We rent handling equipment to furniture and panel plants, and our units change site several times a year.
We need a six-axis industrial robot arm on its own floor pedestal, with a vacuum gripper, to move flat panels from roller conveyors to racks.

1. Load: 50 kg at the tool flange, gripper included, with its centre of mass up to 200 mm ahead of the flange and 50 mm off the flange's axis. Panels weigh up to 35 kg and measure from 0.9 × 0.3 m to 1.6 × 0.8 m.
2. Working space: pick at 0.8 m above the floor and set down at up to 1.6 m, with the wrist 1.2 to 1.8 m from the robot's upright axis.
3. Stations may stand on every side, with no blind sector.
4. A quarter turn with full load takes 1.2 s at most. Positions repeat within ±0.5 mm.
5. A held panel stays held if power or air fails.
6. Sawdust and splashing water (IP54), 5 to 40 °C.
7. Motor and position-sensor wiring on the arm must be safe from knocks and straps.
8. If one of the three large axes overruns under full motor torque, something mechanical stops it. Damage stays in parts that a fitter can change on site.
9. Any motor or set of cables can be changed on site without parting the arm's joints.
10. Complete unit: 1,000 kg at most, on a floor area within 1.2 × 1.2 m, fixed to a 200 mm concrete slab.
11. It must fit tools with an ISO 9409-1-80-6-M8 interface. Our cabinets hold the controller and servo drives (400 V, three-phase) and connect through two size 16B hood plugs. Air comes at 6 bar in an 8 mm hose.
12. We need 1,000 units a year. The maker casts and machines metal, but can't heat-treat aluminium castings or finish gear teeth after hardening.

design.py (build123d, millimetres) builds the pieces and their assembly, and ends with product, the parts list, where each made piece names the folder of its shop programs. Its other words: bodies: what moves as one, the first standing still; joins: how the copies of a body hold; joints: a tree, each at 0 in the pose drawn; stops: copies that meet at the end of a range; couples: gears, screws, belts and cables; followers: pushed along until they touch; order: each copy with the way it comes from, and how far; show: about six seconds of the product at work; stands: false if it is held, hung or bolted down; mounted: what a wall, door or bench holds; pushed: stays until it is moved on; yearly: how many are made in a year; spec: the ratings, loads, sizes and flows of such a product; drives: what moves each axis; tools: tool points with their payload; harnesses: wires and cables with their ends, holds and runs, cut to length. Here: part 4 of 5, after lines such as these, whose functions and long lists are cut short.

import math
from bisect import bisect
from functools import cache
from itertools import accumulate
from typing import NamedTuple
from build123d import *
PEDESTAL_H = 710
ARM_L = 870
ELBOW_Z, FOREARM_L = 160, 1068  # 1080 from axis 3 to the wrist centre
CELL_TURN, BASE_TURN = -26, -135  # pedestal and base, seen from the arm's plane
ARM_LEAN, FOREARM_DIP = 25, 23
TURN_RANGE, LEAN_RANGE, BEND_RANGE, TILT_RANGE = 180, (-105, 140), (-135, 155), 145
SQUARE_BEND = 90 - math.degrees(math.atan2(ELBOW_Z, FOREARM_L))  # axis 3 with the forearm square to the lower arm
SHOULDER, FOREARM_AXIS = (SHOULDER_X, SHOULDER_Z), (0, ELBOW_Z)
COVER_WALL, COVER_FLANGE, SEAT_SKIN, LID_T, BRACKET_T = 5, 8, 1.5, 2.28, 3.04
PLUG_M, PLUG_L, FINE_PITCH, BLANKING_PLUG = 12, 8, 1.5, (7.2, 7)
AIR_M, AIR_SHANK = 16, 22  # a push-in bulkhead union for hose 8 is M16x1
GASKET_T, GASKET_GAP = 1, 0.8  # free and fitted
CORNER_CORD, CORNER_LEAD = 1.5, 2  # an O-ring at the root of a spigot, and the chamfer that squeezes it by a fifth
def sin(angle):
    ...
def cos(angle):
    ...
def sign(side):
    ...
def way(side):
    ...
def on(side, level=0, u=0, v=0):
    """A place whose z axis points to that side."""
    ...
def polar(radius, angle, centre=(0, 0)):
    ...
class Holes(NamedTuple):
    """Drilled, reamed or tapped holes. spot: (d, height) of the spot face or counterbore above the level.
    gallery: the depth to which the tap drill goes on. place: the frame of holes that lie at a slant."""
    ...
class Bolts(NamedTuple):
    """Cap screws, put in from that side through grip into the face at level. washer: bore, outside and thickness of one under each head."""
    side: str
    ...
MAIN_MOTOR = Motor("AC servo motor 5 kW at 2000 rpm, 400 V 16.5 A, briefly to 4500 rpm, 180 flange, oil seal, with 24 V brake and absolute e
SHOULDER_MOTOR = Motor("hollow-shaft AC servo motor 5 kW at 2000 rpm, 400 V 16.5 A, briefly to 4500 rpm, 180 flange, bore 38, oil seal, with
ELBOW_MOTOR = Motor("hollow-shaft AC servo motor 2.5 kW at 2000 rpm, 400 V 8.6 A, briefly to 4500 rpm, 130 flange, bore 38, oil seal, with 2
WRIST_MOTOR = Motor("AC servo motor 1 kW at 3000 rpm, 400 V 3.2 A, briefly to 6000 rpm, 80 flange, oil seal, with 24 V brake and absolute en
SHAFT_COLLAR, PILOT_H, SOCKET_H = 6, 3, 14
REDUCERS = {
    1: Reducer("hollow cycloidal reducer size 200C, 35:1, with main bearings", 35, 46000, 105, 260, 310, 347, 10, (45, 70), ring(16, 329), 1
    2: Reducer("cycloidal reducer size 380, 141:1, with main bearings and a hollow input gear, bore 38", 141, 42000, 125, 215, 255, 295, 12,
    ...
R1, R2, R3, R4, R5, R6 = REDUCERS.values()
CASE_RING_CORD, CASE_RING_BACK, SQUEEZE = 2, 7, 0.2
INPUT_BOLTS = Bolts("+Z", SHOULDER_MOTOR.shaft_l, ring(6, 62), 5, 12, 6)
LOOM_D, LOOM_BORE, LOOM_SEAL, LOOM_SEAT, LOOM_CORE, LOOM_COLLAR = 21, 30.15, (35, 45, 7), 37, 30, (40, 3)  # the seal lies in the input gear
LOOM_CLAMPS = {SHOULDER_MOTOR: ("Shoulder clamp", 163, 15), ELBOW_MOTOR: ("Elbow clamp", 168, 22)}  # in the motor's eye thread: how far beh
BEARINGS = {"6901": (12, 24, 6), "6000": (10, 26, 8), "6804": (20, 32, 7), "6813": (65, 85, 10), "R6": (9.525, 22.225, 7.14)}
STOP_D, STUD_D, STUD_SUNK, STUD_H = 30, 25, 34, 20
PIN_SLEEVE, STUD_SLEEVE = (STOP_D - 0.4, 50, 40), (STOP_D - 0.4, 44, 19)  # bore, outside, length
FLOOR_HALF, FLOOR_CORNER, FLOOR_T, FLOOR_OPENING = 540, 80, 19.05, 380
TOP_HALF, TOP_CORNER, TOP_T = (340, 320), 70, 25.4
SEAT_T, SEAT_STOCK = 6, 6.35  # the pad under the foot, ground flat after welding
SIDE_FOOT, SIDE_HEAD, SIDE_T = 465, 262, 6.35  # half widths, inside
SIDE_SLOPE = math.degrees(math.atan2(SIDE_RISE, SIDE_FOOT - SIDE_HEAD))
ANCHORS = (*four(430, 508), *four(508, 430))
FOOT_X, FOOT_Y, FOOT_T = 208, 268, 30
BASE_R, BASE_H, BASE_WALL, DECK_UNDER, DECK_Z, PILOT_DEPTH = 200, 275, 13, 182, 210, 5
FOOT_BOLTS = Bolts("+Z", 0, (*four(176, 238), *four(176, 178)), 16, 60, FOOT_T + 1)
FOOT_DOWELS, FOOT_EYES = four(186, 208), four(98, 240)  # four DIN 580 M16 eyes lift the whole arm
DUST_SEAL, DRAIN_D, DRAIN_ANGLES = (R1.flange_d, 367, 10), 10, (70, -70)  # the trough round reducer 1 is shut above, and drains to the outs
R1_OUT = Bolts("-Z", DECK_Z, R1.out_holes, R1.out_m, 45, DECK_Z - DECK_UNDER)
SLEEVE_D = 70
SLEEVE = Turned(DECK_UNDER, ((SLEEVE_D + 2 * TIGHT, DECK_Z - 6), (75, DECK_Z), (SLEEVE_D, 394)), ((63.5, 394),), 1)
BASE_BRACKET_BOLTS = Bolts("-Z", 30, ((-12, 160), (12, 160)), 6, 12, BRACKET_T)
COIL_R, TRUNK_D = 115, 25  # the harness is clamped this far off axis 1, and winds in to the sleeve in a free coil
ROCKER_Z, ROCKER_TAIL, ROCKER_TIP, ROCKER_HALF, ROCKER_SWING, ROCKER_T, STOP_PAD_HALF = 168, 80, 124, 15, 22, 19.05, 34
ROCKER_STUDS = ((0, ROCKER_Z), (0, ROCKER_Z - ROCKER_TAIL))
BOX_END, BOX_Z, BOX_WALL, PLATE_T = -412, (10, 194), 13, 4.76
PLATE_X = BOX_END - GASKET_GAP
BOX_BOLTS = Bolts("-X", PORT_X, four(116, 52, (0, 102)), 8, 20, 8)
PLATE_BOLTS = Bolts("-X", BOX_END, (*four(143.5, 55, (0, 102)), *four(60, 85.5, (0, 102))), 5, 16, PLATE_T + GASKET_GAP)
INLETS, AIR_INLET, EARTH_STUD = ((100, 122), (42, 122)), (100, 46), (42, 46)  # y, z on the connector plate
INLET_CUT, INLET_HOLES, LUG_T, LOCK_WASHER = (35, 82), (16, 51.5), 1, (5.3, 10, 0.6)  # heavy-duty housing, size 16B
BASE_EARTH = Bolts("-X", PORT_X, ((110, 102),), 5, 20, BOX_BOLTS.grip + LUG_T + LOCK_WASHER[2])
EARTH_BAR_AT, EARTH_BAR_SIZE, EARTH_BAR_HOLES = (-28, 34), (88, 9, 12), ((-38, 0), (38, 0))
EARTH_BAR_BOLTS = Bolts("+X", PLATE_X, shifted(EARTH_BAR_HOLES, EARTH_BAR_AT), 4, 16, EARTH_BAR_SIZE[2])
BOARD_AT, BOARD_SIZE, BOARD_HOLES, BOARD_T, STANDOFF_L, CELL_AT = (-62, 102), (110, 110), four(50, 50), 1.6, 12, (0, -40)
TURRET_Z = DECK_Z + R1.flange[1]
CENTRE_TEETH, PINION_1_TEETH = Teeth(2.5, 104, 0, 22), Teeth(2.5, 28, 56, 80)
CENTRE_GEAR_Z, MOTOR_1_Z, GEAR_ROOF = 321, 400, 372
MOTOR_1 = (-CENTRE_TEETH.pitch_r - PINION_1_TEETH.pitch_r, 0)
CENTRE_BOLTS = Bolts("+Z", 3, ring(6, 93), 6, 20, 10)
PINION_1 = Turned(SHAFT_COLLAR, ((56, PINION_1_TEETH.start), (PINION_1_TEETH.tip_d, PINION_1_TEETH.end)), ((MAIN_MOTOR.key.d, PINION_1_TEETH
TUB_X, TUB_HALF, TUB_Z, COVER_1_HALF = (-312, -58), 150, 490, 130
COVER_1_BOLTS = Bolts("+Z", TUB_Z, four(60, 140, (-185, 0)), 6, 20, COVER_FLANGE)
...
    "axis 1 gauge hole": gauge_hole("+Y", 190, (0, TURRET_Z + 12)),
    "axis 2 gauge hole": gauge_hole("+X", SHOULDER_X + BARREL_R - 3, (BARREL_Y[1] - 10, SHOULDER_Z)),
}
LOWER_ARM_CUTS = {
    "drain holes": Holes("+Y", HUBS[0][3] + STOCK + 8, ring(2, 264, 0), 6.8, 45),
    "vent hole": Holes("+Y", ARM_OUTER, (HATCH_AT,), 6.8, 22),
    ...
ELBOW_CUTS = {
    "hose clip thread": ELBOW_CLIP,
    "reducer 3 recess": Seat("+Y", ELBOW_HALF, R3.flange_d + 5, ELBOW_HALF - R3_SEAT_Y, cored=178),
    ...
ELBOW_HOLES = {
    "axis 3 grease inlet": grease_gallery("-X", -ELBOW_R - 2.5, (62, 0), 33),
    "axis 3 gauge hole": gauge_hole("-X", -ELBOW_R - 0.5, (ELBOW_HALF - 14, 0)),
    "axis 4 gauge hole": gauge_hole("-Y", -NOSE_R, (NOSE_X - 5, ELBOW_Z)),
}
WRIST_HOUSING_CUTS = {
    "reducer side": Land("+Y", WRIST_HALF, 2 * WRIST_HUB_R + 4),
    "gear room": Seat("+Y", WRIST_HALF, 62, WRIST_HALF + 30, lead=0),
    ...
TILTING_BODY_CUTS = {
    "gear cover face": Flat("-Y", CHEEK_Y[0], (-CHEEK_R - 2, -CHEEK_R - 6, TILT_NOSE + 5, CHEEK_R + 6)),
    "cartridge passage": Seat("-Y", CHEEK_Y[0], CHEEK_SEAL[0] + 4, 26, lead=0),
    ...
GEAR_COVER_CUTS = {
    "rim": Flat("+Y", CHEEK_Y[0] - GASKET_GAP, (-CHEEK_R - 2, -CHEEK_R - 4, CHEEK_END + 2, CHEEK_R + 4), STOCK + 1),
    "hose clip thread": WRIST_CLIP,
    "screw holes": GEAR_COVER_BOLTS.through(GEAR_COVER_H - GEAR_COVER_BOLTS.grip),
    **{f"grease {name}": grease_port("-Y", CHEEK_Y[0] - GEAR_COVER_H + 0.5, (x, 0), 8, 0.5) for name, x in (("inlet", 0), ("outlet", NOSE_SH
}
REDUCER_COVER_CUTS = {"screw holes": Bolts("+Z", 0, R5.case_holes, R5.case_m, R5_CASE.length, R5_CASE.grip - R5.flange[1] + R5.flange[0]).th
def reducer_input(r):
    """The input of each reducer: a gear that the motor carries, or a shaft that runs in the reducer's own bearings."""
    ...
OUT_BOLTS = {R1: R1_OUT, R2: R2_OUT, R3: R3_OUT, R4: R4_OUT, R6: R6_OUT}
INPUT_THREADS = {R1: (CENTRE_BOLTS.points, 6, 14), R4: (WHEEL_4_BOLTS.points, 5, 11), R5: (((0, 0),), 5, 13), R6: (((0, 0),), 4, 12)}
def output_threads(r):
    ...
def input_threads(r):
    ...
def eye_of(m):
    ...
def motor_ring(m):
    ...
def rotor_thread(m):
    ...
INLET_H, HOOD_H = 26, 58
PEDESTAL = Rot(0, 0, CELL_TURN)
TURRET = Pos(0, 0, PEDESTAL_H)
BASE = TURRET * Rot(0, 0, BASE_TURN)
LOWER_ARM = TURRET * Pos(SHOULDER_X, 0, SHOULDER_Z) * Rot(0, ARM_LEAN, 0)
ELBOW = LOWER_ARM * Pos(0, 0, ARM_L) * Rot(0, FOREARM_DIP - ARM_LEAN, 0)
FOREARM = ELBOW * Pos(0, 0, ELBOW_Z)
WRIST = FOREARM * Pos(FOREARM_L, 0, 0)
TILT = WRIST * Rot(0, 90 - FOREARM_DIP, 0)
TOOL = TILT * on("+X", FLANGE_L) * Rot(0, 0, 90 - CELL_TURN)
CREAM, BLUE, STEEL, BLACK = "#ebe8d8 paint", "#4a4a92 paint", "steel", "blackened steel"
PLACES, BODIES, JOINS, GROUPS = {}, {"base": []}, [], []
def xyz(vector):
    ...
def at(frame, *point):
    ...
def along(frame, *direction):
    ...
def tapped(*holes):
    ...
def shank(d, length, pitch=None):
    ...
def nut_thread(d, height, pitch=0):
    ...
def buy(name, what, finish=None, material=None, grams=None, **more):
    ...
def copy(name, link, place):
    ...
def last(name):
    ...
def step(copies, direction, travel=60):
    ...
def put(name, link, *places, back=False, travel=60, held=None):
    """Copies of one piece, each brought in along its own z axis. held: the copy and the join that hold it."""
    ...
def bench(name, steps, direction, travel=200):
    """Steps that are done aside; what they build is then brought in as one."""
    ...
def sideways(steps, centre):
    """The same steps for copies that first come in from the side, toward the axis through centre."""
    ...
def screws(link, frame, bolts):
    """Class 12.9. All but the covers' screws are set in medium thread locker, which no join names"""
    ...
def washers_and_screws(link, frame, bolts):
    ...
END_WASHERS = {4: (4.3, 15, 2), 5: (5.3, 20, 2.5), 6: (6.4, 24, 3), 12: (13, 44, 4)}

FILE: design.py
def end_screw(link, place, m, length):
    """A washer and a screw, set in thread locker, that hold a gear on the end of its shaft."""
    bore, outside, thick = END_WASHERS[m]
    washer = buy(f"End washer M{m}", f"hardened shaft end washer {bore} x {outside} x {thick}", "zinc steel", "steel")
    return [{**s, "travel": 55} for s in (*put(washer, link, place), *screws(link, place, Bolts("+Z", 0, ((0, 0),), m, length, thick)))]


def keyed(link, place, key, shaft, sunk=False):
    """sunk: the keyseat reaches into a bore, so the key comes along the shaft before it is pressed home."""
    name = buy(f"Key {key.width}x{key.length}", f"parallel key DIN 6885 {key.width}x{key.height}x{key.length}", STEEL, "steel")
    JOINS.append([copy(name, link, place), shaft, "press"])
    out, back = Vector(along(place, 1, 0, 0)), Vector(along(place, 0, 0, -1))
    return [{"put": [last(name)], "path": [xyz(out * 3), xyz(back * 20)]} if sunk else step([last(name)], xyz(out), 15)]


def bearing(size, place, inner, outer, back=False, travel=40):
    """inner, outer: the link that each ring turns with, and the copy that it is pressed on, unless it floats."""
    what = f"BEARING {size}" if size not in ("6813", "R6") else "sealed ball bearing {} 2RS, {} x {} x {}".format(size, *BEARINGS[size])
    rings = [copy(buy(f"Bearing {size} {side} ring", what, STEEL, "steel"), link, place) for side, (link, _) in (("inner", inner), ("outer", outer))]
    JOINS.extend([name, seat, "press"] for name, (_, seat) in zip(rings, (inner, outer)) if seat)
    return [step(rings, along(place, 0, 0, -1 if back else 1), travel)]


def o_ring(link, place, bore, cord, z=None):
    name = buy(f"O-ring {bore:g}x{cord:g}", f"ORING {bore:g}x{cord:g}", "black rubber", "rubber NBR")
    return put(name, link, place * Pos(0, 0, -cord * (1 - SQUEEZE) / 2 if z is None else z), back=z is not None, travel=90)


def corner_ring(link, place, d):
    """Laid with grease in the chamfer of a bore in the face z = 0."""
    return o_ring(link, place, d, CORNER_CORD)


def gasket(name, link, frame, side, level, at=(0, 0)):
    """Laid on the face at that level; its outline is drawn in the two other coordinates."""
    middle = level + sign(side) * GASKET_GAP / 2
    place = frame * on("-Y" if side[1] == "Y" else "+" + side[1], middle, *at) * Pos(0, 0, -GASKET_T / 2)
    return [step([copy(f"{name} gasket", link, place)], along(frame, *way(side)), 300 if "Motor" in name else 40)]


def case_ring(r):
    return (r.case_d - 4, CASE_RING_CORD)


def lip_seal(size, link, place, seat, name=None, material="rubber NBR", **way_in):
    """Its lip faces -z."""
    return put(buy(name or f"Lip seal {size[0]}", "rotary shaft seal {} x {} x {}".format(*size), "black rubber", material), link, place, held=(seat, "press"), **way_in)


def input_of(n):
    r = REDUCERS[n]
    return buy(f"Reducer {n} input", r.name, STEEL, "steel", round(0.02 * r.grams), threads=tapped(input_threads(r)) if r in INPUT_THREADS else [])


def reducer(n, case_link, out_link, input_link=None, input_place=None):
    r, place = REDUCERS[n], REDUCER_AT[n]
    parts = [
        copy(buy(f"Reducer {n} case", r.name, CREAM if n > 3 else STEEL, "steel", round(0.4 * r.grams)), case_link, place),
        copy(buy(f"Reducer {n} output", r.name, STEEL, "steel", round(0.58 * r.grams), threads=tapped(output_threads(r)) if r in OUT_BOLTS else []), out_link, OUTPUT_AT[n]),
        *([copy(input_of(n), input_link, input_place or place)] if input_link else []),
    ]
    return [
        {"put": parts},
        *lip_seal((r.out_d, *r.seal), case_link, place * Pos(0, 0, -r.case_from), parts[0]),
        *o_ring(out_link, place, *r.face_ring),
        *o_ring(case_link, place, *case_ring(r), -r.flange[1] - CASE_RING_BACK),
    ]


MOTOR_KINDS = {1: ("Main motor", MAIN_MOTOR), 2: ("Shoulder motor", SHOULDER_MOTOR), 3: ("Elbow motor", ELBOW_MOTOR), **{n: ("Wrist motor", WRIST_MOTOR) for n in (4, 5, 6)}}
MOTOR_PARTS = {}


def motor(n, link, frame, bolts, travel, pinion=None):
    """Motor n is fitted with its seals and its pinion or input gear on the bench, then put on its pilot and screwed down."""
    (kind, m), rotor, place, turned = MOTOR_KINDS[n], f"motor {n} rotor", MOTOR_AT[n], ROTOR_AT[n]
    MOTOR_PARTS[n] = [
        copy(buy(f"{kind} stator", m.name, "black paint", "steel", round(0.62 * m.grams), threads=tapped(eye_of(m)) if m in LOOM_CLAMPS else []), link, place),
        copy(buy(f"{kind} rotor", m.name, STEEL, "steel", round(0.26 * m.grams), threads=tapped(rotor_thread(m))), rotor, turned),
        copy(buy(f"{kind} brake", m.name, "zinc steel", "steel", round(0.1 * m.grams)), link, place),
        copy(buy(f"{kind} encoder", m.name, "dark red plastic", "PA6", round(0.02 * m.grams)), link, place),
    ]
    steps = [{"put": MOTOR_PARTS[n]}, *o_ring(link, place, *motor_ring(m))]
    if pinion:
        steps += [*keyed(rotor, turned, m.key, MOTOR_PARTS[n][1]), *put(f"Pinion {n}", rotor, turned, travel=90), *end_screw(rotor, turned * Pos(0, 0, pinion.bore[0][1]), m.end_m, 30 if n == 1 else 16)]
    else:
        blank, eye, (clamp, _, height) = reducer_input(REDUCERS[n]), eye_of(m), LOOM_CLAMPS[m]
        seated = turned * Pos(0, 0, m.shaft_l - blank.outside[0][1])
        gear = [*put(input_of(n), rotor, seated), *lip_seal(LOOM_SEAL, rotor, seated * on("-Z", blank.start), f"Reducer {n} input-1", "Tube seal", "rubber FKM")]
        steps += [*bench(f"input gear {n}", gear, along(place), 30), *screws(rotor, turned, INPUT_BOLTS)]
        buy(clamp, f"hinged, cushioned cable clamp {LOOM_D}, {height} high, stud M6", "black plastic", "PA6", threads=shank(6, 11))
        steps += put(clamp, link, place * on(eye.side, eye.level, *eye.points[0]) * Rot(0, 0, 90), travel=20)
    return [*bench(f"motor {n}", steps, along(place, 0, 0, -1), travel), *screws(link, frame, bolts)]


def plugs(link, frame, *tables):
    steps = []
    for h in (h for cuts in tables for label, h in cuts.items() if "grease" in label):
        kind = ("Taper plug", "taper screw plug DIN 906 M12x1.5 with hexagon socket", BLACK, "steel") if h.gallery else ("Grease plug", "short collar screw plug M12x1.5 with hexagon socket and sealing ring", "brass", "brass")
        steps += put(buy(*kind, threads=shank(PLUG_M, PLUG_L, FINE_PITCH)), link, frame * h.place * on(h.side, h.level, *h.points[0]) * Pos(0, 0, -1 if h.gallery else 0), travel=30)
    return steps


def blanking_plugs(link, seat, *places):
    return put(buy("Blanking plug", "rubber plug for a 6.8 hole", "black rubber", "rubber NBR"), link, *places, travel=30, held=(seat, "press"))


def holder(name, kind, link, place):
    """On a bracket's finger, by its stud and a nut."""
    return [*put(buy(name, f"{kind}, stud M6", "black plastic", "PA6", threads=shank(6, 11)), link, place, travel=20),
            *put(buy("Nut M6", "ISO4032 M6", "zinc steel"), link, place * on("-Z", -BRACKET_T), travel=12)]


def clamp_bracket(name, link, place, hole, upright=False):
    return [*put(name, link, place), *holder("Harness clamp", f"hinged, cushioned cable clamp {TRUNK_D}", link, place * on("+X", hole.level, *hole.points[0]) * Rot(0, 0, 90 * upright))]


def stop_sleeve(size, link, place, pin):
    name = buy(f"Stop sleeve {size[1]}", f"polyurethane buffer sleeve {STOP_D} x {size[1]} x {size[2]}, 90 Shore A", "black rubber", "TPU")
    return put(name, link, place * Pos(0, 0, 0.5), held=(pin, "press"))


def stop_stud(link, place, seat, sleeve=True):
    steps = put("Stop stud", link, place, held=(seat, "press"))
    return [*steps, *(stop_sleeve(STUD_SLEEVE, link, place, last("Stop stud")) if sleeve else [])]


def meshed(place, count, mate, mate_count, point):
    """The place turned about its axis until a gap meets the mate's tooth at the point, and its turns for one of the mate's."""
    mine, theirs = ((p.inverse() * Pos(*point)).position for p in (place, mate))
    same = math.copysign(1, Vector(along(place, -mine.Y, mine.X, 0)).dot(Vector(along(mate, -theirs.Y, theirs.X, 0))))
    past_tooth = math.degrees(math.atan2(theirs.Y, theirs.X)) * mate_count / 360
    angle = math.degrees(math.atan2(mine.Y, mine.X)) - (same * past_tooth + 0.5) * 360 / count
    return place * Rot(0, 0, angle % (360 / count)), same * mate_count / count


def spur(place, teeth, mate, mate_teeth):
    centre = (mate.inverse() * place).position
    return meshed(place, teeth.count, mate, mate_teeth.count, at(mate, *(Vector(centre.X, centre.Y).normalized() * mate_teeth.pitch_r)))


def mitre(place, mate, count):
    return meshed(place, count, mate, count, place.position + Vector(along(place)) + Vector(along(mate)))


# ================================================================ drive trains
REDUCER_AT = {1: TURRET * on("-Z", DECK_Z), 2: TURRET * on("+Y", R2_Y, *SHOULDER), 3: ELBOW * on("+Y", R3_Y), 4: FOREARM * on("+X", R4_X), 5: TILT * on("-Y", R5_Y), 6: TILT * on("+X", R6_X)}
OUTPUT_AT = {1: BASE * on("-Z", DECK_Z), 2: LOWER_ARM * on("+Y", R2_Y), 3: LOWER_ARM * on("+Y", R3_Y, 0, ARM_L), 4: REDUCER_AT[4], 5: WRIST * on("-Y", R5_Y), 6: TOOL * Pos(0, 0, -TOOL_FLANGE.end)}
MOTOR_AT = {
    1: TURRET * on("-Z", MOTOR_1_Z, *MOTOR_1) * Rot(0, 0, -90),
    2: TURRET * on("+Y", MOTOR_2_Y, *SHOULDER) * Rot(0, 0, 180),
    3: ELBOW * on("+Y", MOTOR_3_Y) * Rot(0, 0, 90 - LOBE_ANGLE),
    **{n: ELBOW * on("+X", WALL_X, *WRIST_MOTORS[n]) * Rot(0, 0, angle) for n, angle in ((4, 0), (5, 90), (6, 90))},
}
SHAFTS = FOREARM * on("+X")
CENTRE_AT = TURRET * Pos(0, 0, CENTRE_GEAR_Z)
OUTER_MITRE_AT, NOSE_AT = WRIST * on("-X"), TILT * on("-Y", 0, NOSE_SHAFT_X)
IDLER_AT, IDLER_RATIO = spur(TILT * on("-Y", 0, IDLER_X), IDLER_TEETH, NOSE_AT, NOSE_TEETH)
CROSS_AT, CROSS_RATIO = spur(TILT * on("-Y"), SIDE_TEETH, IDLER_AT, IDLER_TEETH)
TILT_MITRE_AT, TILT_MITRE_RATIO = mitre(WRIST * on("+Y"), OUTER_MITRE_AT, 36)
INNER_MITRE_AT, INNER_RATIO = mitre(WRIST * on("+X"), CROSS_AT, 24)
FLANGE_MITRE_AT, NOSE_RATIO = mitre(TILT * on("+X", NOSE_SHAFT_X), NOSE_AT, 24)
INNER_AT = INNER_MITRE_AT * Pos(0, 0, -FOREARM_L)
ROTOR_AT, ROTOR_RATIO = dict(MOTOR_AT), {}
ROTOR_AT[1], ROTOR_RATIO[1] = spur(MOTOR_AT[1], PINION_1_TEETH, CENTRE_AT, CENTRE_TEETH)
for axis, wheel_at in ((4, SHAFTS), (5, SHAFTS), (6, INNER_AT)):
    ROTOR_AT[axis], ROTOR_RATIO[axis] = spur(MOTOR_AT[axis], PINION_TEETH[axis], wheel_at, WHEEL_TEETH[axis])

# ================================================================ order of assembly
UP, DOWN, LEFT, RIGHT = [0, 0, 1], [0, 0, -1], [0, 1, 0], [0, -1, 0]
AHEAD, BEHIND = along(SHAFTS), along(SHAFTS, 0, 0, -1)
PLATE_AT = BASE * on("+X", PLATE_BOLTS.seat)
ROCKER_AT = BASE * on("+X", FOOT_X + 0.5, *ROCKER_STUDS[0]) * Rot(0, 0, 90)
BASE_BRACKET_AT = BASE * Pos(0, COIL_R, BASE_BRACKET_BOLTS.seat) * Rot(0, 0, -90)
TURRET_BRACKET_AT = TURRET * Pos(TURRET_BRACKET_X, 0, MOTOR_1_Z)
BOARD_PLACE = BASE * on("+X", PLATE_X + STANDOFF_L, *BOARD_AT)


def pedestal():
    """Fillet-welded all round; then its seat is ground and drilled, and it is painted and anchored to the floor."""
    steps = [{"put": [copy("Floor plate", "base", PEDESTAL)]}]
    for k in range(4):
        steps += put("Pedestal side", "base", PEDESTAL * Rot(0, 0, 90 * k) * Pos(0, -SIDE_FOOT, FLOOR_T) * Rot(SIDE_SLOPE, 0, 0), held=("Floor plate-1", "weld"))
        JOINS.extend([last("Pedestal side"), other, "weld"] for other in ("Top plate-1", f"Pedestal side-{(k + 1) % 4 + 1}"))
    anchor = buy("Floor anchor", "floor anchor M20 with nut, shown down to the floor", "zinc steel", "steel", hosted=True)  # bonded 150 deep into the concrete
    return [
        *steps,
        *put("Top plate", "base", PEDESTAL * Pos(0, 0, PEDESTAL_H - SEAT_T - TOP_T)),
        *put("Seat plate", "base", BASE * Pos(0, 0, -SEAT_T), held=("Top plate-1", "weld")),
        *put("Glide plate", "base", BASE * Pos(0, 0, -SEAT_T), held=("Top plate-1", "rests")),
        *put(anchor, "base", *(PEDESTAL * Pos(*p, FLOOR_T) for p in ANCHORS), travel=30),
        *put(buy("Dowel 8x35", "ISO2338 8x35"), "base", *(BASE * Pos(*p, -20) for p in FOOT_DOWELS[::2]), held=("Top plate-1", "press")),
    ]


def shoulder():
    """Axis 1 is built upside down on the turret, then set on the pedestal."""
    drive = [*reducer(1, "turret", "base", "centre gear"), *put("Centre gear", "centre gear", CENTRE_AT), *screws("centre gear", CENTRE_AT, CENTRE_BOLTS)]
    pivot, limit = (BASE * on("+X", FOOT_X, *p) for p in ROCKER_STUDS)
    base = [
        *put("Base", "base", BASE),
        *put("Cable sleeve", "base", BASE, travel=120, held=("Base-1", "press")),
        *(s for side, z in (("+Z", SLEEVE.start), ("-Z", SLEEVE.end)) for s in put("Sleeve liner", "base", BASE * on(side, z), back=True, travel=120, held=("Cable sleeve-1", "press"))),
        *stop_stud("base", pivot, "Base-1", sleeve=False),
        *stop_stud("base", limit, "Base-1"),
        *plugs("base", BASE, BASE_CUTS),
        *blanking_plugs("base", "Base-1", *(BASE * on("+Z", DECK_Z - BLANKING_PLUG[1], *p) for p in BASE_CUTS["fixture holes"].points)),
        *lip_seal(DUST_SEAL, "base", BASE * Pos(0, 0, BASE_H - 1), "Base-1", "Dust seal"),
    ]
    steps = [
        *put("Turret", "turret", TURRET),
        *lip_seal((SLEEVE_D, 90, 10), "turret", TURRET * Pos(0, 0, GEAR_ROOF + 9), "Turret-1", back=True, travel=120),
        *put("Stop pin", "turret", *(TURRET * on("+Y", STOP_BOLTS.level, *p) for p in STOP_PINS), travel=80),
        *screws("turret", TURRET, STOP_BOLTS),
        *(s for k, p in enumerate(STOP_PINS, 1) for s in stop_sleeve(PIN_SLEEVE, "turret", TURRET * on("+Y", STOP_Y + 3, *p), f"Stop pin-{k}")),
        *plugs("turret", TURRET, TURRET_CUTS, TURRET_HOLES),
        *bench("reducer 1", drive, DOWN),
        *screws("turret", TURRET, R1_CASE),
        *bench("base", base, DOWN, 260),
        *screws("base", BASE, R1_OUT),
        *bench("base bracket", clamp_bracket("Base bracket", "base", BASE_BRACKET_AT, CLAMP_HOLE), DOWN, 140),
        *screws("base", BASE, BASE_BRACKET_BOLTS),
    ]
    return [
        *bench("shoulder", steps, UP),
        *sideways(put(buy("Washer M16", "ISO7089 M16"), "base", *(BASE * Pos(*p, FOOT_T - 2) for p in FOOT_BOLTS.points), travel=30), BASE),
        *sideways(screws("base", BASE, FOOT_BOLTS), BASE),
        *put("Stop rocker", "stop rocker", ROCKER_AT),
        *end_screw("base", pivot * Pos(0, 0, STUD_H), STUD_THREAD.d, 20),
        *({"put": s["put"], "path": [[0, 0, 8], [-100, 0, 0], [0, 0, 120]]} for s in bench("turret bracket", clamp_bracket("Turret bracket", "turret", TURRET_BRACKET_AT, TURRET_CLAMP_HOLE, upright=True), UP)),
        *screws("turret", TURRET, TURRET_BRACKET_BOLTS),
        *bench("reducer 2", reducer(2, "turret", "lower arm"), LEFT),
        *screws("turret", TURRET, R2_CASE),
        *motor(2, "turret", TURRET, MOTOR_2_BOLTS, 300),
    ]


def lock_washer(link, place):
    return put(buy("Lock washer", "serrated lock washer DIN 6798 A 5.3", "zinc steel", "spring steel"), link, place, travel=20)


def earth_screw(link, frame, bolt):
    """Clamps a ring terminal on a bare machined face."""
    return [*lock_washer(link, frame * on(bolt.side, bolt.seat, *bolt.points[0]) * Pos(0, 0, -LOCK_WASHER[2])), *screws(link, frame, bolt)]


def air_fitting(link, place):
    return put(buy("Air bulkhead", f"push-in bulkhead union for hose 8, M{AIR_M}x1", "nickel", "brass", threads=shank(AIR_M, AIR_SHANK, 1)), link, place, travel=30)


def connector_box():
    inlet = buy("Inlet", "heavy-duty bulkhead socket size 16B with locking lever, coding pins and leading PE contacts; frame for four crimp modules, 500 V to 40 A", "grey paint", "aluminium", 220)
    standoff = buy("Standoff", f"hexagon standoff M3x{STANDOFF_L}, male and female", "nickel", "brass", threads=shank(3, 4) + tapped(Holes("+Z", STANDOFF_L, ((0, 0),), 3, 7)))
    plate = [
        *put("Connector plate", "base", PLATE_AT),
        *put(inlet, "base", *(BASE * on("-X", PLATE_BOLTS.seat, *p) for p in INLETS)),
        *screws("base", BASE, INLET_BOLTS),
        *air_fitting("base", BASE * on("-X", PLATE_BOLTS.seat, *AIR_INLET)),
        *screws("base", BASE, Bolts("-X", PLATE_X, (EARTH_STUD,), 5, 16, PLATE_T)),
        *lock_washer("base", BASE * on("+X", PLATE_X, *EARTH_STUD)),  # under the lug, on a spot that is masked from the paint
        *put(buy("Earth nut", "ISO4032 M5", "zinc steel"), "base", BASE * on("+X", PLATE_X + LUG_T + LOCK_WASHER[2], *EARTH_STUD), travel=20),
        *put(buy("Earth bar", "brass earth bar with nine screw terminals for 4 mm2", "brass", "brass"), "base", BASE * on("+X", PLATE_X, *EARTH_BAR_AT)),
        *screws("base", BASE, EARTH_BAR_BOLTS),
        *put(standoff, "base", *(BOARD_PLACE * Pos(*p, -STANDOFF_L) for p in BOARD_HOLES)),
        *put("Encoder board", "base", BOARD_PLACE),
        *screws("base", BOARD_PLACE, Bolts("+Z", 0, BOARD_HOLES, 3, 6, BOARD_T)),
    ]
    rear = along(BASE, -1, 0, 0)
    steps = [step([copy("Connector box", "base", BASE)], rear), *screws("base", BASE, BOX_BOLTS)]  # on liquid gasket, which is not drawn
    steps += [*earth_screw("base", BASE, BASE_EARTH), *gasket("Plate", "base", BASE, "-X", BOX_END), *bench("connector plate", plate, rear, 80), *screws("base", BASE, PLATE_BOLTS)]
    plug = buy("Inlet plug", "heavy-duty hood plug size 16B, side entry", "grey paint", "aluminium", 260)
    for k, p in enumerate(INLETS, 1):
        steps += put(plug, "base", BASE * on("-X", PLATE_BOLTS.seat - INLET_H, *p), held=(f"Inlet-{k}", "press"))  # held by the inlet's locking lever
    return steps


def lower_arm():
    steps = [step([copy("Lower arm", "lower arm", LOWER_ARM)], LEFT, 150), *screws("lower arm", LOWER_ARM, R2_OUT), *plugs("lower arm", LOWER_ARM, LOWER_ARM_CUTS)]
    holes = (*((HUBS[0][3] - 8, p) for p in LOWER_ARM_CUTS["drain holes"].points), (ARM_OUTER - 16, HATCH_AT))
    steps += blanking_plugs("lower arm", "Lower arm-1", *(LOWER_ARM * on("+Y", level, *p) for level, p in holes))
    cap = buy("Core plug", f"rubber plug for a {CORE_HOLE_D} hole, head {CORE_PLUG_D}", "black rubber", "rubber NBR")
    return [*steps, *put(cap, "lower arm", LOWER_ARM * on("-Y", CORE_PLUG_Y, *CORE_PLUG_AT), travel=70, held=("Lower arm-1", "press"))]

def elbow():
    steps = [
        *put("Elbow housing", "elbow", ELBOW),
        *plugs("elbow", ELBOW, ELBOW_CUTS, ELBOW_HOLES),
        *put("Elbow stop pin", "elbow", ELBOW * on("+Y", 0, *ELBOW_STOP_AT), travel=130),
        *screws("elbow", ELBOW, ELBOW_STOP_BOLT),
        *stop_sleeve(STUD_SLEEVE, "elbow", ELBOW * on("+Y", ELBOW_STOP_TIP - STUD_H, *ELBOW_STOP_AT), "Elbow stop pin-1"),
        *bench("reducer 3", reducer(3, "elbow", "lower arm"), LEFT),
        *screws("elbow", ELBOW, R3_CASE),
        *motor(3, "elbow", ELBOW, MOTOR_3_BOLTS, 260),
    ]
    return [*bench("elbow", steps, RIGHT, 100), *screws("lower arm", LOWER_ARM, R3_OUT)]


def mitre_gear(name, count, bore):
    return buy(name, f"hardened mitre gear module {WRIST_MODULE}, {count} teeth, bore {bore}", STEEL, "steel")


def shim(kind, link, place, z, travel=30):
    name = buy(f"{kind} mitre shim", "steel shim ring {} x {}, from a set 0.1 to 0.9 thick".format(*SHIMS[kind]), STEEL, "spring steel")
    return put(name, link, place * Pos(0, 0, z), back=True, travel=travel)


def pinion_cartridge(name, pinion, link, shaft_link, place, cartridge_place):
    """A pinion shaft in two bearings, with its mitre gear."""
    shaft, cartridge = f"{pinion}-1", f"{name}-1"
    return [
        *put(name, link, cartridge_place),
        *bearing("6901", place * Pos(0, 0, SPACER.end), (shaft_link, shaft), (link, cartridge)),
        *put(pinion, shaft_link, place, travel=80),
        *put("Spacer", shaft_link, place, back=True),
        *bearing("6901", place * Pos(0, 0, SPACER.start - BEARINGS["6901"][2]), (shaft_link, shaft), (link, cartridge), back=True),
        *shim("Small", shaft_link, place, MITRE_SPAN[24][1]),
        *keyed(shaft_link, place, MITRE_KEY, shaft),
        *put(mitre_gear("Small mitre", 24, MITRE_KEY.d), shaft_link, place, back=True),
        *end_screw(shaft_link, place * on("-Z", MITRE_SPAN[24][0]), 4, 10),
    ]


def circlip(link, place, groove):
    name = buy(f"Circlip {groove[0] + 1}", f"circlip DIN 471 {groove[0] + 1}x{CIRCLIP_T}", BLACK, "spring steel", flexible=True)
    return put(name, link, place * Pos(0, 0, groove[1] - CIRCLIP_T), back=True, travel=20)


def cross_pin(x, hub):
    steps = put(buy("Cross pin", f"heavy coiled spring pin {CROSS_PIN_D} x 20", BLACK, "spring steel"), "inner shaft", INNER_AT * on("+X", -10, 0, x), travel=30, held=("Inner shaft-1", "press"))
    JOINS.append([last("Cross pin"), hub, "press"])
    return steps


def bushed_stub(name, place, blank):
    """The bush goes in first, at the end of the spigot."""
    bush = buy("Shaft bush", "PTFE-lined wrapped bronze bush 3/8 x 15/32 x 3/8, runs dry", "brass", "bronze")
    steps = [*put(name, "outer shaft", place, held=("Drive tube-1", "press")), *put(bush, "outer shaft", place * Pos(0, 0, blank.end - BUSH[2]), travel=20, held=(f"{name}-1", "press"))]
    return bench(name.lower(), steps, along(place, 0, 0, -1), 60)


def dowel(hole, seat, back=False):
    """Clocks a flange of the forearm."""
    return put(buy("Dowel 5x16", "ISO2338 5x16"), "forearm", FOREARM * on("+X", hole.level - 8, *hole.points[0]), back=back, travel=20, held=(seat, "press"))


def wrist():
    """The wrist with both long shafts, built on the bench."""
    outer = [
        *put("Drive tube", "outer shaft", SHAFTS * Pos(0, 0, TUBE_X[0])),
        *bushed_stub("Rear stub", SHAFTS, REAR_STUB),
        *bushed_stub("Front stub", OUTER_MITRE_AT, FRONT_STUB),
        *bearing("6804", OUTER_MITRE_AT * Pos(0, 0, MITRE_SPAN[36][1]), ("outer shaft", "Front stub-1"), ("forearm", None), back=True),
        *keyed("outer shaft", OUTER_MITRE_AT, FRONT_KEY, "Front stub-1"),
        *put(mitre_gear("Outer mitre", 36, STUB_D), "outer shaft", OUTER_MITRE_AT, back=True),
        *circlip("outer shaft", OUTER_MITRE_AT, FRONT_GROOVE),
    ]
    JOINS.append([last("Bearing 6804 outer ring"), "Wrist housing-1", "glue"])  # slid home in removable retaining compound, once the shim is picked
    inner = [
        *put("Inner shaft", "inner shaft", INNER_AT * Pos(0, 0, INNER_X[0])),
        *put(mitre_gear("Inner mitre", 24, f"{SHRUNK_BORE:g}"), "inner shaft", INNER_MITRE_AT, held=("Inner shaft-1", "press")),
        *cross_pin(CROSS_PIN_X, "Inner mitre-1"),
        *shim("Inner", "inner shaft", INNER_MITRE_AT * on("-Z"), -SHIMMED),
        *bearing("R6", INNER_MITRE_AT * Pos(0, 0, SHIMMED), ("inner shaft", "Inner shaft-1"), ("forearm", "Front cartridge-1")),
        *put("Front cartridge", "forearm", WRIST * on("+X")),  # warmed to 100 C, it drops over the outer ring
    ]
    input_5, input_6 = TILT_MITRE_AT * on("-Z", R5_Y), FLANGE_MITRE_AT * Pos(0, 0, R6_X - NOSE_SHAFT_X)
    tilt_drive = [
        *reducer(5, "tilting body", "forearm", "reducer 5 input", input_5),
        *shim("Tilt", "reducer 5 input", TILT_MITRE_AT, MITRE_SPAN[36][1]),
        *keyed("reducer 5 input", input_5, TILT_KEY, "Reducer 5 input-1"),
        *put(mitre_gear("Tilt mitre", 36, TILT_KEY.d), "reducer 5 input", TILT_MITRE_AT, back=True),
        *end_screw("reducer 5 input", TILT_MITRE_AT * on("-Z", MITRE_SPAN[36][0]), 5, 12),
    ]
    flange_drive = [
        *reducer(6, "tilting body", "flange", "reducer 6 input", input_6),
        *shim("Small", "reducer 6 input", FLANGE_MITRE_AT, MITRE_SPAN[24][1]),
        *keyed("reducer 6 input", FLANGE_MITRE_AT, MITRE_KEY, "Reducer 6 input-1", sunk=True),
        *put(mitre_gear("Small mitre", 24, MITRE_KEY.d), "reducer 6 input", FLANGE_MITRE_AT, back=True),
        *end_screw("reducer 6 input", FLANGE_MITRE_AT * on("-Z", MITRE_SPAN[24][0]), 4, 10),
    ]
    yoke = [
        *put("Tilting body", "tilting body", TILT),
        *bearing("6813", CROSS_AT * Pos(0, 0, CHEEK_GAP), ("forearm", None), ("tilting body", "Tilting body-1"), back=True, travel=150),
        *put("Idler pin", "tilting body", IDLER_AT, held=("Tilting body-1", "press")),
        *plugs("tilting body", TILT, TILTING_BODY_CUTS),
    ]
    JOINS.append([last("Bearing 6813 inner ring"), "Side cartridge-1", "glue"])  # removable retaining compound
    seal_seat = WRIST_HOUSING_CUTS["shaft seal seat"]
    idler = [*put("Idler", "idler", IDLER_AT), *bearing("6000", IDLER_AT * Pos(0, 0, IDLER_PIN.outside[1][1]), ("tilting body", "Idler pin-1"), ("idler", "Idler-1"))]
    return [
        *put("Wrist housing", "forearm", WRIST),
        *plugs("forearm", WRIST, WRIST_HOUSING_CUTS),
        *dowel(WRIST_DOWEL, "Wrist housing-1", back=True),
        *lip_seal(FRONT_SEAL, "forearm", WRIST * on("-X", seal_seat.level - seal_seat.depth), "Wrist housing-1", "Front shaft seal", back=True, travel=120),
        *shim("Outer", "forearm", OUTER_MITRE_AT, FRONT_SHOULDER - SHIM_T, 120),
        *bench("outer shaft", outer, AHEAD, 1000),
        *corner_ring("forearm", WRIST * on("+X", FRONT_X), FRONT_D),
        *bench("inner shaft", inner, AHEAD, 1030),
        *screws("forearm", WRIST, FRONT_BOLTS),
        *bench("tilting body", yoke, DOWN, 220),
        *corner_ring("forearm", WRIST * on("-Y", -WRIST_HALF), CARTRIDGE_D),
        *bench("cross shaft", pinion_cartridge("Side cartridge", "Pinion shaft", "forearm", "cross shaft", CROSS_AT, WRIST * on("-Y")), RIGHT, 90),
        *washers_and_screws("forearm", WRIST, SIDE_BOLTS),
        *lip_seal(CHEEK_SEAL, "tilting body", TILT * on("+Y", CHEEK_Y[0] + CHEEK_SEAL[2] + 1), "Tilting body-1", "Cheek seal", back=True, travel=30),
        *bench("reducer 5", tilt_drive, LEFT, 100),
        *screws("forearm", WRIST, R5_OUT),
        *put("Reducer cover", "tilting body", TILT * on("+Y", R5_Y + R5.flange[1])),
        *screws("tilting body", TILT, R5_CASE),
        *plugs("tilting body", TILT * on("+Y", R5_Y + R5.flange[1]), REDUCER_COVER_CUTS),
        *bench("nose shaft", pinion_cartridge("Nose cartridge", "Nose pinion", "tilting body", "nose shaft", NOSE_AT, NOSE_AT), RIGHT, 90),
        *screws("tilting body", TILT, NOSE_BOLTS),
        *bench("idler", idler, RIGHT, 40),
        *end_screw("tilting body", IDLER_AT * Pos(0, 0, IDLER.bore[0][1] + BEARINGS["6000"][2]), 4, 10),
        *gasket("Gear cover", "tilting body", TILT, "-Y", CHEEK_Y[0]),
        step([copy("Gear cover", "tilting body", TILT)], RIGHT),
        *screws("tilting body", TILT, GEAR_COVER_BOLTS),
        *plugs("tilting body", TILT, GEAR_COVER_CUTS),
        *bench("reducer 6", flange_drive, DOWN, 60),
        *screws("tilting body", TILT, R6_CASE),
        *put("Tool flange", "flange", OUTPUT_AT[6]),
        *screws("flange", OUTPUT_AT[6], R6_OUT),
    ]


def forearm():
    """Reducer 4, forearm, wrist and the three wheels go into the elbow as one; the wrist motors follow from behind."""
    hub = [
        *put("Forearm hub", "forearm", SHAFTS),
        *put(buy("Needle bearing", "drawn cup needle bearing HK2212, {} x {} x {}".format(*NEEDLE_BEARING), STEEL, "steel"), "forearm", SHAFTS * Pos(0, 0, R4_X + 1), back=True, held=("Forearm hub-1", "press")),
        *lip_seal(REAR_SEAL, "forearm", SHAFTS * Pos(0, 0, HUB_FLOOR), "Forearm hub-1", "Rear shaft seal"),
        *dowel(HUB_DOWEL, "Forearm hub-1"),
    ]
    steps = [
        *reducer(4, "elbow", "forearm", "wheel 4"),
        *put("Wheel 4", "wheel 4", SHAFTS, back=True),
        *screws("wheel 4", SHAFTS, WHEEL_4_BOLTS),
        *bench("forearm hub", hub, AHEAD, 60),
        *screws("forearm", SHAFTS, R4_OUT),
        *corner_ring("forearm", FOREARM * on("+X", FOREARM_X[0]), SPIGOT_D[0]),
        step([copy("Forearm", "forearm", FOREARM)], AHEAD),
        *washers_and_screws("forearm", FOREARM, FOREARM_BOLTS),
        *corner_ring("forearm", FOREARM * on("+X", FOREARM_X[1]), SPIGOT_D[1]),
        *bench("wrist", wrist(), AHEAD, 720),
        *sideways(washers_and_screws("forearm", FOREARM, WRIST_BOLTS), FOREARM),
        *put(buy("Wave spring", "bearing preload wave spring for a 32 bore, 3.5 free, 90 N at 2", STEEL, "spring steel", flexible=True), "wheel 4", SHAFTS * Pos(0, 0, WAVE_SPRING_X), back=True, travel=80),
        *bearing("6804", SHAFTS * Pos(0, 0, WHEEL_BEARING_X), ("outer shaft", "Rear stub-1"), ("wheel 4", None), back=True, travel=80),  # its inner ring is warmed, and slides on by hand
        *keyed("outer shaft", SHAFTS, REAR_KEY, "Rear stub-1"),
        *put("Wheel 5", "outer shaft", SHAFTS, back=True),
        *circlip("outer shaft", SHAFTS, REAR_GROOVE),
        *put(buy("Locking bush", "keyless locking bush 3/8 x 3/4 with a single nut, for 28 N m", BLACK, "steel"), "inner shaft", INNER_AT, back=True, held=("Inner shaft-1", "press")),
        *put("Wheel 6", "inner shaft", INNER_AT, back=True, held=("Locking bush-1", "press")),  # bush and wheel slide on by hand; the bush's nut then draws both fits tight
        *bearing("R6", SHAFTS * Pos(0, 0, LOCKING_BUSH.start - BEARINGS["R6"][2]), ("inner shaft", "Inner shaft-1"), ("elbow", None), back=True),
    ]
    return [*bench("forearm", steps, AHEAD, 140), *sideways(screws("elbow", ELBOW, R4_CASE), FOREARM), *(s for n in (4, 5, 6) for s in motor(n, "elbow", ELBOW, WRIST_MOTOR_BOLTS[n], 120, PINIONS[n]))]


CAP_AT = [LOWER_ARM * on("+Y", ARM_OUTER + GASKET_GAP, 0, z) for z, *_ in HUBS]


def loom_tube(name):
    """Pressed into the lower arm down to its collar; its greased stem passes the seal in the input gear."""
    z = HUBS[name == "Elbow tube"][0]
    return put(name, "lower arm", LOWER_ARM * on("+Y", 0, 0, z), travel=460, held=("Lower arm-1", "press"))


def hub_cap(k, name):
    return [*gasket(name, "lower arm", LOWER_ARM, "+Y", ARM_OUTER, (0, HUBS[k][0])), *put(name, "lower arm", CAP_AT[k]), *screws("lower arm", LOWER_ARM, CAP_BOLTS[k])]


def shoulder_wiring():
    """Motor 1 follows the base harness, whose upper clamp is closed through its empty tub."""
    return [*loom_tube("Shoulder tube"), *earth_screw("lower arm", LOWER_ARM, ARM_EARTH), *motor(1, "turret", TURRET, MOTOR_1_BOLTS, 300, PINION_1)]


def covers():
    socket = buy("User socket", "M12 panel socket, 8 pins, with a plug-in header behind", "nickel", "brass", threads=shank(12, 12, 1))
    hood = [*put("Motor hood", "elbow", ELBOW), *put(socket, "elbow", ELBOW * on("-Y", PANEL_Y, *USER_SOCKET)), *air_fitting("elbow", ELBOW * on("-X", HOOD_END, *USER_AIR))]
    return [
        *hub_cap(0, "Shoulder cap"),
        *hub_cap(1, "Elbow cap"),
        *gasket("Motor 1 cover", "turret", TURRET, "+Z", TUB_Z),
        step([copy("Motor 1 cover", "turret", TURRET)], UP, 300),
        *screws("turret", TURRET, COVER_1_BOLTS),
        *gasket("Motor 2 cover", "turret", TURRET, "-Y", BARREL_Y[0], SHOULDER),
        step([copy("Motor 2 cover", "turret", TURRET)], RIGHT, 150),
        *screws("turret", TURRET, COVER_2_BOLTS),
        *gasket("Hatch", "lower arm", LOWER_ARM, "-Y", HATCH_Y, HATCH_AT),
        *put("Arm hatch", "lower arm", LOWER_ARM * on("-Y", HATCH_Y - GASKET_GAP, *HATCH_AT)),
        *screws("lower arm", LOWER_ARM, HATCH_BOLTS),
        *gasket("Motor 3 cover", "elbow", ELBOW, "-Y", -ELBOW_HALF),
        step([copy("Motor 3 cover", "elbow", ELBOW)], RIGHT, 150),
        *screws("elbow", ELBOW, COVER_3_BOLTS),
        *bench("motor hood", hood, BEHIND, 260),  # on a bead of liquid gasket, which is not drawn
        *screws("elbow", ELBOW, HOOD_BOLTS),
    ]


CLIP_AT = [frame * on(h.side, h.level, *h.points[0]) * Rot(0, 0, angle) for frame, h, angle in ((ELBOW, ELBOW_CLIP, -62), *((FOREARM, h, 0) for h in FOREARM_CLIPS), (TILT, WRIST_CLIP, 0))]
MANIFOLD_AT = [TOOL * on("-Z", FRAME_Z, *p) for p in MANIFOLDS]
FITTING_AT = [TOOL * on("-Z", FRAME_Z, x, y) * Rot(0, 0, 180 * (x > 0)) for x, y in CUPS]


def tooling():
    """The valves on the elbow and the vacuum frame."""
    deck = EQUIPMENT_BOLTS.level
    under = [TOOL * Pos(*p, FRAME_Z + GRIP_T) for p in CUPS]
    frame = [
        *put("Cup frame", "flange", TOOL * Pos(0, 0, FRAME_Z)),
        *put(buy("Cup stem", "barbed suction cup stem M10, thread coated with sealant", "nickel", "brass", threads=shank(CUP_M, CUP_STEM - 6)), "flange", *under),
        *put(buy("Cup fitting", "push-in elbow for hose 6, female M10, open bore", "nickel", "brass", threads=nut_thread(CUP_M, 13)), "flange", *FITTING_AT),
        *(s for k, place in enumerate(under, 1) for s in put(buy("Suction cup", f"bellows suction cup {CUP_D}", "#c9c03a rubber", "rubber NBR"), "flange", place, held=(f"Cup stem-{k}", "snap"))),
        *put(buy("Vacuum manifold", "vacuum manifold with filter and six ports", "#8fb0d4 plastic", "aluminium", 320), "flange", *MANIFOLD_AT),
        *screws("flange", TOOL, MANIFOLD_BOLTS),
        *put("Post", "flange", *(TOOL * Pos(*p, FRAME_Z - POST_L) for p in POSTS), back=True),
        *screws("flange", TOOL, Bolts("+Z", FRAME_Z, POSTS, 8, 25, GRIP_T)),
    ]
    return [
        *put("Valve plate", "elbow", ELBOW * Pos(0, 0, RAIL_Z)),
        *screws("elbow", ELBOW, VALVE_PLATE_BOLTS),
        *put(buy("Valve block", "twin vacuum ejector 6 bar; each side draws 40 l/min, with a normally open supply valve and a normally shut blow-off valve 24 V 1 W, a non-return valve and a sensing port", "white plastic", "aluminium", 900), "elbow", ELBOW * Pos(*VALVES_AT, deck)),
        *put(buy("Regulator", "air pressure regulator with gauge, 10 bar", "light grey paint", "aluminium", 350), "elbow", ELBOW * Pos(*REGULATOR_AT, deck)),
        *put(buy("Switch block", "two vacuum switches 24 V, set to -0.6 bar, with a port each, and a display", "white plastic", "aluminium", 450), "elbow", ELBOW * Pos(*SWITCHES_AT, deck)),
        *screws("elbow", ELBOW, EQUIPMENT_BOLTS),
        *put(buy("Hose clip", f"screw-in hose clip {CLIP_BORE}, stud M5", "black plastic", "PA6", threads=shank(5, 6)), "elbow", CLIP_AT[0]),
        *put("Hose clip", "forearm", *CLIP_AT[1:3]),
        *put("Hose clip", "tilting body", CLIP_AT[3]),
        *put(buy("Diamond pin", "hardened diamond locating pin 8 x 20", STEEL, "steel"), "flange", TOOL * Pos(*TOOL_DOWEL[0], -TOOL_FLANGE.end), held=("Tool flange-1", "press")),
        *put("Tool adapter", "flange", TOOL),
        *(s for p in CARRIER_DOWELS for s in put(buy("Dowel 8x16", "ISO2338 8x16"), "flange", TOOL * Pos(*p, ADAPTER_L - 8), held=("Tool adapter-1", "press"))),
        *put("Carrier plate", "flange", TOOL * Pos(0, 0, ADAPTER_L)),
        *screws("flange", TOOL, TOOL_BOLTS),
        *bench("vacuum frame", frame, DOWN, 100),
        *screws("flange", TOOL, Bolts("-Z", FRAME_Z - POST_L, POSTS, 8, 25, GRIP_T)),
    ]


ORDER = [*pedestal(), *shoulder(), *lower_arm(), *shoulder_wiring(), *elbow(), *forearm(), *loom_tube("Elbow tube"), *connector_box(), *covers(), *tooling()]


# ================================================================ motion
def hinge(name, carrier, link, place, span=None):
    return {"name": name, "type": "hinge", "on": carrier, "moves": link, "at": at(place, 0, 0, 0), "axis": along(place), **({"range": list(span)} if span else {})}


def travel(low, high, now):
    return (round(low - now, 1), round(high - now, 1))


ELBOW_BEND = SQUARE_BEND - ARM_LEAN + FOREARM_DIP
# The bare robot's ranges. The controller also keeps the tool off the floor and the wrist, and the lower arm off the connector box
JOINTS = [
    hinge("axis 1", "base", "turret", TURRET * Pos(0, 0, TURRET_Z), travel(-TURN_RANGE, TURN_RANGE, -BASE_TURN)),
    hinge("axis 2", "turret", "lower arm", REDUCER_AT[2], travel(*LEAN_RANGE, ARM_LEAN)),
    hinge("axis 3", "lower arm", "elbow", REDUCER_AT[3], travel(*BEND_RANGE, ELBOW_BEND)),
    hinge("axis 4", "elbow", "forearm", REDUCER_AT[4], (-360, 360)),
    hinge("axis 5", "forearm", "tilting body", WRIST * on("+Y"), travel(-TILT_RANGE, TILT_RANGE, 90 - FOREARM_DIP)),
    hinge("axis 6", "tilting body", "flange", REDUCER_AT[6], (-360, 360)),
    hinge("stop rocker", "base", "stop rocker", ROCKER_AT * Pos(0, 0, ROCKER_T / 2), (-ROCKER_SWING, ROCKER_SWING)) | {"holds_by": "load"},  # its heavy tail keeps it upright
    *(hinge(f"motor {n} rotor", "turret" if n < 3 else "elbow", f"motor {n} rotor", MOTOR_AT[n]) for n in MOTOR_AT),
    *(hinge(link, carrier, link, place) for link, carrier, place in (
        ("centre gear", "turret", CENTRE_AT), ("wheel 4", "elbow", REDUCER_AT[4]), ("outer shaft", "forearm", REDUCER_AT[4]), ("reducer 5 input", "tilting body", TILT_MITRE_AT),
        ("inner shaft", "forearm", INNER_MITRE_AT), ("cross shaft", "forearm", CROSS_AT), ("idler", "tilting body", IDLER_AT), ("nose shaft", "tilting body", NOSE_AT), ("reducer 6 input", "tilting body", FLANGE_MITRE_AT))),
]


def couple(follows, drive, ratio, *pair):
    return {"follows": follows, "drive": drive, "ratio": ratio, "between": list(pair)}


def unit(n, follows, ratio):
    return {**couple(follows, f"axis {n}", ratio, f"Reducer {n} input-1", f"Reducer {n} output-1"), "unit": True}


# The concentric shafts tie the wrist axes together: the controller also turns motor 5 with axis 4, and motor 6 with axes 4 and 5.
COUPLES = [
    unit(1, "centre gear", -R1.ratio),
    couple("motor 1 rotor", "centre gear", ROTOR_RATIO[1], "Pinion 1-1", "Centre gear-1"),
    unit(2, "motor 2 rotor", R2.ratio),
    unit(3, "motor 3 rotor", -R3.ratio),
    unit(4, "wheel 4", -R4.ratio),
    couple("motor 4 rotor", "wheel 4", ROTOR_RATIO[4], "Pinion 4-1", "Wheel 4-1"),
    unit(5, "reducer 5 input", -R5.ratio),
    couple("outer shaft", "reducer 5 input", -TILT_MITRE_RATIO * (R5.ratio - 1) / R5.ratio, "Outer mitre-1", "Tilt mitre-1"),
    couple("motor 5 rotor", "outer shaft", ROTOR_RATIO[5], "Pinion 5-1", "Wheel 5-1"),
    unit(6, "reducer 6 input", -R6.ratio),
    couple("nose shaft", "reducer 6 input", NOSE_RATIO, "Small mitre-3", "Small mitre-1"),
    couple("idler", "nose shaft", IDLER_RATIO, "Idler-1", "Nose pinion-1"),
    couple("cross shaft", "idler", CROSS_RATIO, "Pinion shaft-1", "Idler-1"),
    couple("inner shaft", "cross shaft", INNER_RATIO, "Inner mitre-1", "Small mitre-2"),
    couple("motor 6 rotor", "inner shaft", ROTOR_RATIO[6], "Pinion 6-1", "Wheel 6-1"),
]
SPEEDS, EFFICIENCY = (180, 180, 185, 260, 260, 360), (0.8, 0.85, 0.85, 0.8, 0.82, 0.7)
GEARING = {n: (REDUCERS[n].ratio - (n == 5)) * abs(ROTOR_RATIO.get(n, 1) * (IDLER_RATIO * CROSS_RATIO if n == 6 else 1)) for n in REDUCERS}  # reducer 5 turns its case
# Each drive gives what its motor does (2.4 times rated at the current limit) or what its reducer bears, whichever is less.
DRIVES = [
    {"joint": f"axis {n}", "by": MOTOR_PARTS[n][:2], "speed": speed, "brake": True, **({"with": f"axis {n - 1}"} if n > 4 else {}),
     **{key: min(limit, round(overload * MOTOR_KINDS[n][1].rated * GEARING[n] * efficiency)) for key, overload, limit in zip(("rated", "peak"), (1, 2.4), REDUCERS[n].torque)}}
    for n, speed, efficiency in zip(REDUCERS, SPEEDS, EFFICIENCY)
]


def reach(turn, out, up, twist, seconds):
    start = WRIST.position - LOWER_ARM.position
    x, z, fore = start.X + out, start.Z + up, math.hypot(FOREARM_L, ELBOW_Z)
    bend = math.degrees(math.acos((x * x + z * z - ARM_L ** 2 - fore ** 2) / (2 * ARM_L * fore)))
    lean = math.degrees(math.atan2(x, z) - math.atan2(fore * sin(bend), ARM_L + fore * cos(bend))) - ARM_LEAN
    angles = (turn, lean, bend - ELBOW_BEND, 0, ELBOW_BEND - bend - lean, twist)
    return {"move": {f"axis {n}": round(a, 1) for n, a in enumerate(angles, 1)}, "seconds": seconds}


SHOW = [
    reach(0, 0, -380, 0, 1),
    reach(0, -120, 120, 0, 1),
    reach(-95, -200, 60, 70, 1.3),
    {"move": {"axis 1": -110, "axis 2": 12, "axis 3": 16, "axis 4": 55, "axis 5": -50, "axis 6": 30}, "seconds": 1.2},
    reach(-185, 100, -500, -60, 1.5),
    reach(0, 0, 0, 0, 2),
]

# ================================================================ wiring
# All rails come from the controller's cabinet, which is left out. Its two-channel stop circuit cuts the drives and drops the brakes; each drive trips on its motor's overload.
#   400 V three-phase, one servo drive an axis, through Inlet-1: 16.5 A to motors 1 and 2 and 8.6 A to motor 3 on 40 A contacts, 3.2 A to motors 4 to 6 on 10 A contacts; 2.4 times that while speeding up
#   24 V, one brake output an axis, through Inlet-1: 1.2 A to brakes 1 and 2, 0.8 A to brake 3, 0.4 A to brakes 4 to 6
#   5 V 0.6 A and six RS-485 pairs, through Inlet-2 and the link to the encoder board: J1 to J6 feed encoders 1 to 6, with 3.6 V backup from BT1.
#   Each encoder cable's screen is on pin 7 at both ends; the board takes the screens to the earthed connector plate by its standoffs, and on through Inlet-2
#   24 V 0.5 A, four valve outputs and two switch inputs, through Inlet-2 and the user socket on the hood to the valve block and the vacuum switches
#   Earth through the leading PE contacts of Inlet-1 to the connector plate and the earth bar; from the bar to the base, the lower arm and each motor, and so to the turret and the elbow
#   Air at 6 bar, through both bulkheads and the regulator to the two ejectors in the valve block. Each draws on its own vacuum switch and, through a manifold, on six cups from end to end of the frame.
#   No cup has a valve of its own: one that is uncovered lets in more than its ejector draws, so a switch, set to -0.6 bar, closes only while all six of its cups seal on a panel, and opens if it drops.
#   The controller lifts on both signals. At that vacuum either circuit holds 1500 N alone. The supply valves are open without current and the non-return valves shut without air, so only a blow-off signal lets go of the load
ENCODER_PINS = ("+5V", "GND", "D{}P", "D{}N", "VBAT", "GND", "SCREEN")
LINK_PINS = ("VIN", "GND", *(f"D{n}{pole}" for n in MOTOR_AT for pole in "PN"), "SCREEN", "SCREEN")
USER_PINS = ("+24V", "0V", "OUT1", "OUT2", "OUT3", "OUT4", "IN1", "IN2")
ENCODER_SOCKETS, LINK_SOCKET = {n: (30 * ((n - 1) % 3 - 1), 32 - 25 * (n > 3)) for n in MOTOR_AT}, (-9, -14)
CORE_COLOURS = ("red", "black", "white", "green", "orange", "brown", "blue", "yellow")
# plug; size and amps of the phases; size and amps of the brake
MOTOR_LEADS = {**dict.fromkeys((MAIN_MOTOR, SHOULDER_MOTOR), ("Mega-Fit 2x3", "AWG12", 16.5, "AWG16", 1.2)), ELBOW_MOTOR: ("Mega-Fit 2x3", "AWG14", 8.6, "AWG16", 0.8), WRIST_MOTOR: ("Mini-Fit 2x3", "AWG20", 3.2, "AWG22", 0.4)}
CUP_HOSE_L = {370: 210, 260: 91, 44: 137, -44: 238, -260: 445, -370: 565}  # by the cup's place along the frame, toward its manifold's end
INLET_BACK, DECK, PORT_Z = PLATE_BOLTS.seat + 8, EQUIPMENT_BOLTS.level, FRAME_Z - 19


def end(piece, by, frame, point, out, **ways):
    return {"on": piece, "by": by, "at": at(frame, *point), "out": along(frame, *way(out)), **{key: along(frame, *way(side)) for key, side in ways.items()}}


def hold(frame, point, side, **by):
    return {**by, "at": at(frame, *point), "along": along(frame, *way(side))}


def led(frame, *points):
    return [at(frame, *p) for p in points]


def cores(nets, amps):
    return [[net, str(k), str(k), *(("screen", 0) if net == "SCREEN" else (colour, amps))] for k, (net, colour) in enumerate(zip(nets, CORE_COLOURS), 1)]


def inlet_rows(inlet, rows, earths=(), **rating):
    y, z = INLETS[inlet - 1]
    pins = {str(6 * row + k + 1): at(BASE, INLET_BACK, y + 5.5 * (k - 2.5), z + 24 - 8 * row) for row in rows for k in range(6)}
    pins |= {name: at(BASE, INLET_BACK, y, z + rise) for name, rise in zip(earths, (36, -36))}
    return {**end(f"Inlet-{inlet}", "ferrule", BASE, (INLET_BACK, y, z + 24 - 4 * (rows[0] + rows[-1])), "+X", row="+Y"), "pins": pins, **rating}


def hose(d, start="a", finish="b"):
    return {"kind": "blue PU hose", "d": d, "from": start, "to": finish}


def lead(name, start, length, points, finish, cable, **more):
    """One cable or hose between two units."""
    return {"name": name, "ends": {"a": start, "b": finish}, "runs": [["a", length, *points, "b"]], "cables": [{**cable, "from": "a", "to": "b"}], **more}


# Through axes 2 and 3 the wires lie loose and greased, so that each twists by itself; they fill less than half of the tubes
BRAID, USER_CABLE = "grey braid", {"kind": "8x0.14 screened robot cable, 105 C", "cores": cores(USER_PINS, 0.5)}
LOOM_HOSE = "blue polyester elastomer torsion hose, 100 C"  # it lies in the warm tubes of motors 2 and 3
UPPER_MOTORS = (3, 4, 5, 6)
PAIRS = {**{f"p{n}": MOTOR_LEADS[MOTOR_KINDS[n][1]][0] for n in UPPER_MOTORS}, "air": "fitting", **dict.fromkeys((*(f"s{n}" for n in UPPER_MOTORS), "io"), "Micro-Fit 2x4")}
PIGTAILS = (106, 114, 124, 139, 160)


def plug_pairs(harness, out, mate):
    """The harness's tie and its halves of the pairs behind the hatch, in two rows. They are staggered, so that they pass a port one by one."""
    tie = LOWER_ARM * Pos(PAIRS_AT[0], PAIRS_AT[1] + 28, TIE_POSTS[sign(out) < 0][1]) * Rot(30 * sign(out), 0, 0)
    harness["holds"]["post"] = hold(tie, (0, 0, 0), "+Z", tie="Lower arm-1")
    for k, (name, by) in enumerate(PAIRS.items()):
        row, column = divmod(k, 5)
        point = (PAIRS_AT[0] + 17 * (column - 2), PAIRS_AT[1] + 14 - 28 * row, HATCH_AT[1] + 14 * (column - 2))
        harness["ends"][name] = {"mates": f"{mate}.{name}", "body": "lower arm", "by": by, "at": at(LOWER_ARM, *point), "out": along(LOWER_ARM, *-way(out)), "row": along(LOWER_ARM, 0, 1, 0), "keyed": "numbered sleeve"}
        harness["runs"].append(["post", PIGTAILS[2 + sign(out) * (column - 2)] + 6 * row, name])


def motor_leads(harness, n, sources, signal, plugs):
    """Motor n's six wires, from those pins, and its encoder cable, from that end, to a power and a signal plug."""
    _, phase, amps, brake, brake_amps = MOTOR_LEADS[MOTOR_KINDS[n][1]]
    leads = [*((f"{pole}{n}", f"{phase} {colour}", amps) for pole, colour in zip("UVW", ("red", "white", "black"))), ("PE", f"{phase} green-yellow", 0),
             (f"BRAKE{n}", f"{brake} orange", brake_amps), (f"BRAKE{n}RETURN", f"{brake} blue", brake_amps)]
    harness["wires"] += [[net, source, f"{plugs[0]}.{k}", f"{size} flex PTFE 600 V", load] for k, ((net, size, load), source) in enumerate(zip(leads, sources), 1)]
    harness["cables"].append({"kind": "3x2x0.14 screened robot cable, 105 C", "from": signal, "to": plugs[1], "cores": cores([pin.format(n) for pin in ENCODER_PINS], 0.1)})


def motor_branch(harness, n, start, length, points):
    """The plugs of the wrist motors come from behind, the others from the flange's side."""
    m = MOTOR_KINDS[n][1]
    out, z = ("-Z", -m.lengths[1]) if m is WRIST_MOTOR else ("+Z", 20 - m.lengths[1])
    for name, by, y in ((f"m{n}", MOTOR_LEADS[m][0], 9), (f"e{n}", "Micro-Fit 2x4", -11)):
        harness["ends"][name] = {**end(MOTOR_PARTS[n][0], by, MOTOR_AT[n], ((m.square + SOCKET_H) / 2, y, z), out, row="+Y"), "after": "Connector box-1", "keyed": "numbered sleeve"}
    harness["runs"] += [{"via": [start, length, *points, f"m{n}"], "cover": "sleeve"}, [start, length + 6, *points, f"e{n}"]]


def motor_clamp(n, side):
    name, _, height = LOOM_CLAMPS[MOTOR_KINDS[n][1]]
    return {"by": f"{name}-1", "at": at(PLACES[name][0], 0, 0, height), "along": along(MOTOR_AT[n], *way(side))}


def through_motor(n):
    """From the clamp on motor n round its end, and along its axis to the mouth of the tube."""
    m, tube = MOTOR_KINDS[n][1], LOOM_TUBES[n - 2]
    r, back = (m.square / 2 + LOOM_CLAMPS[m][2]) / 2, -m.lengths[2]
    return led(MOTOR_AT[n], *((0, *polar(r, angle, (-r, back))) for angle in range(180, 361, 45)), (0, 0, 0), (0, 0, back + tube.end - tube.start + 10))
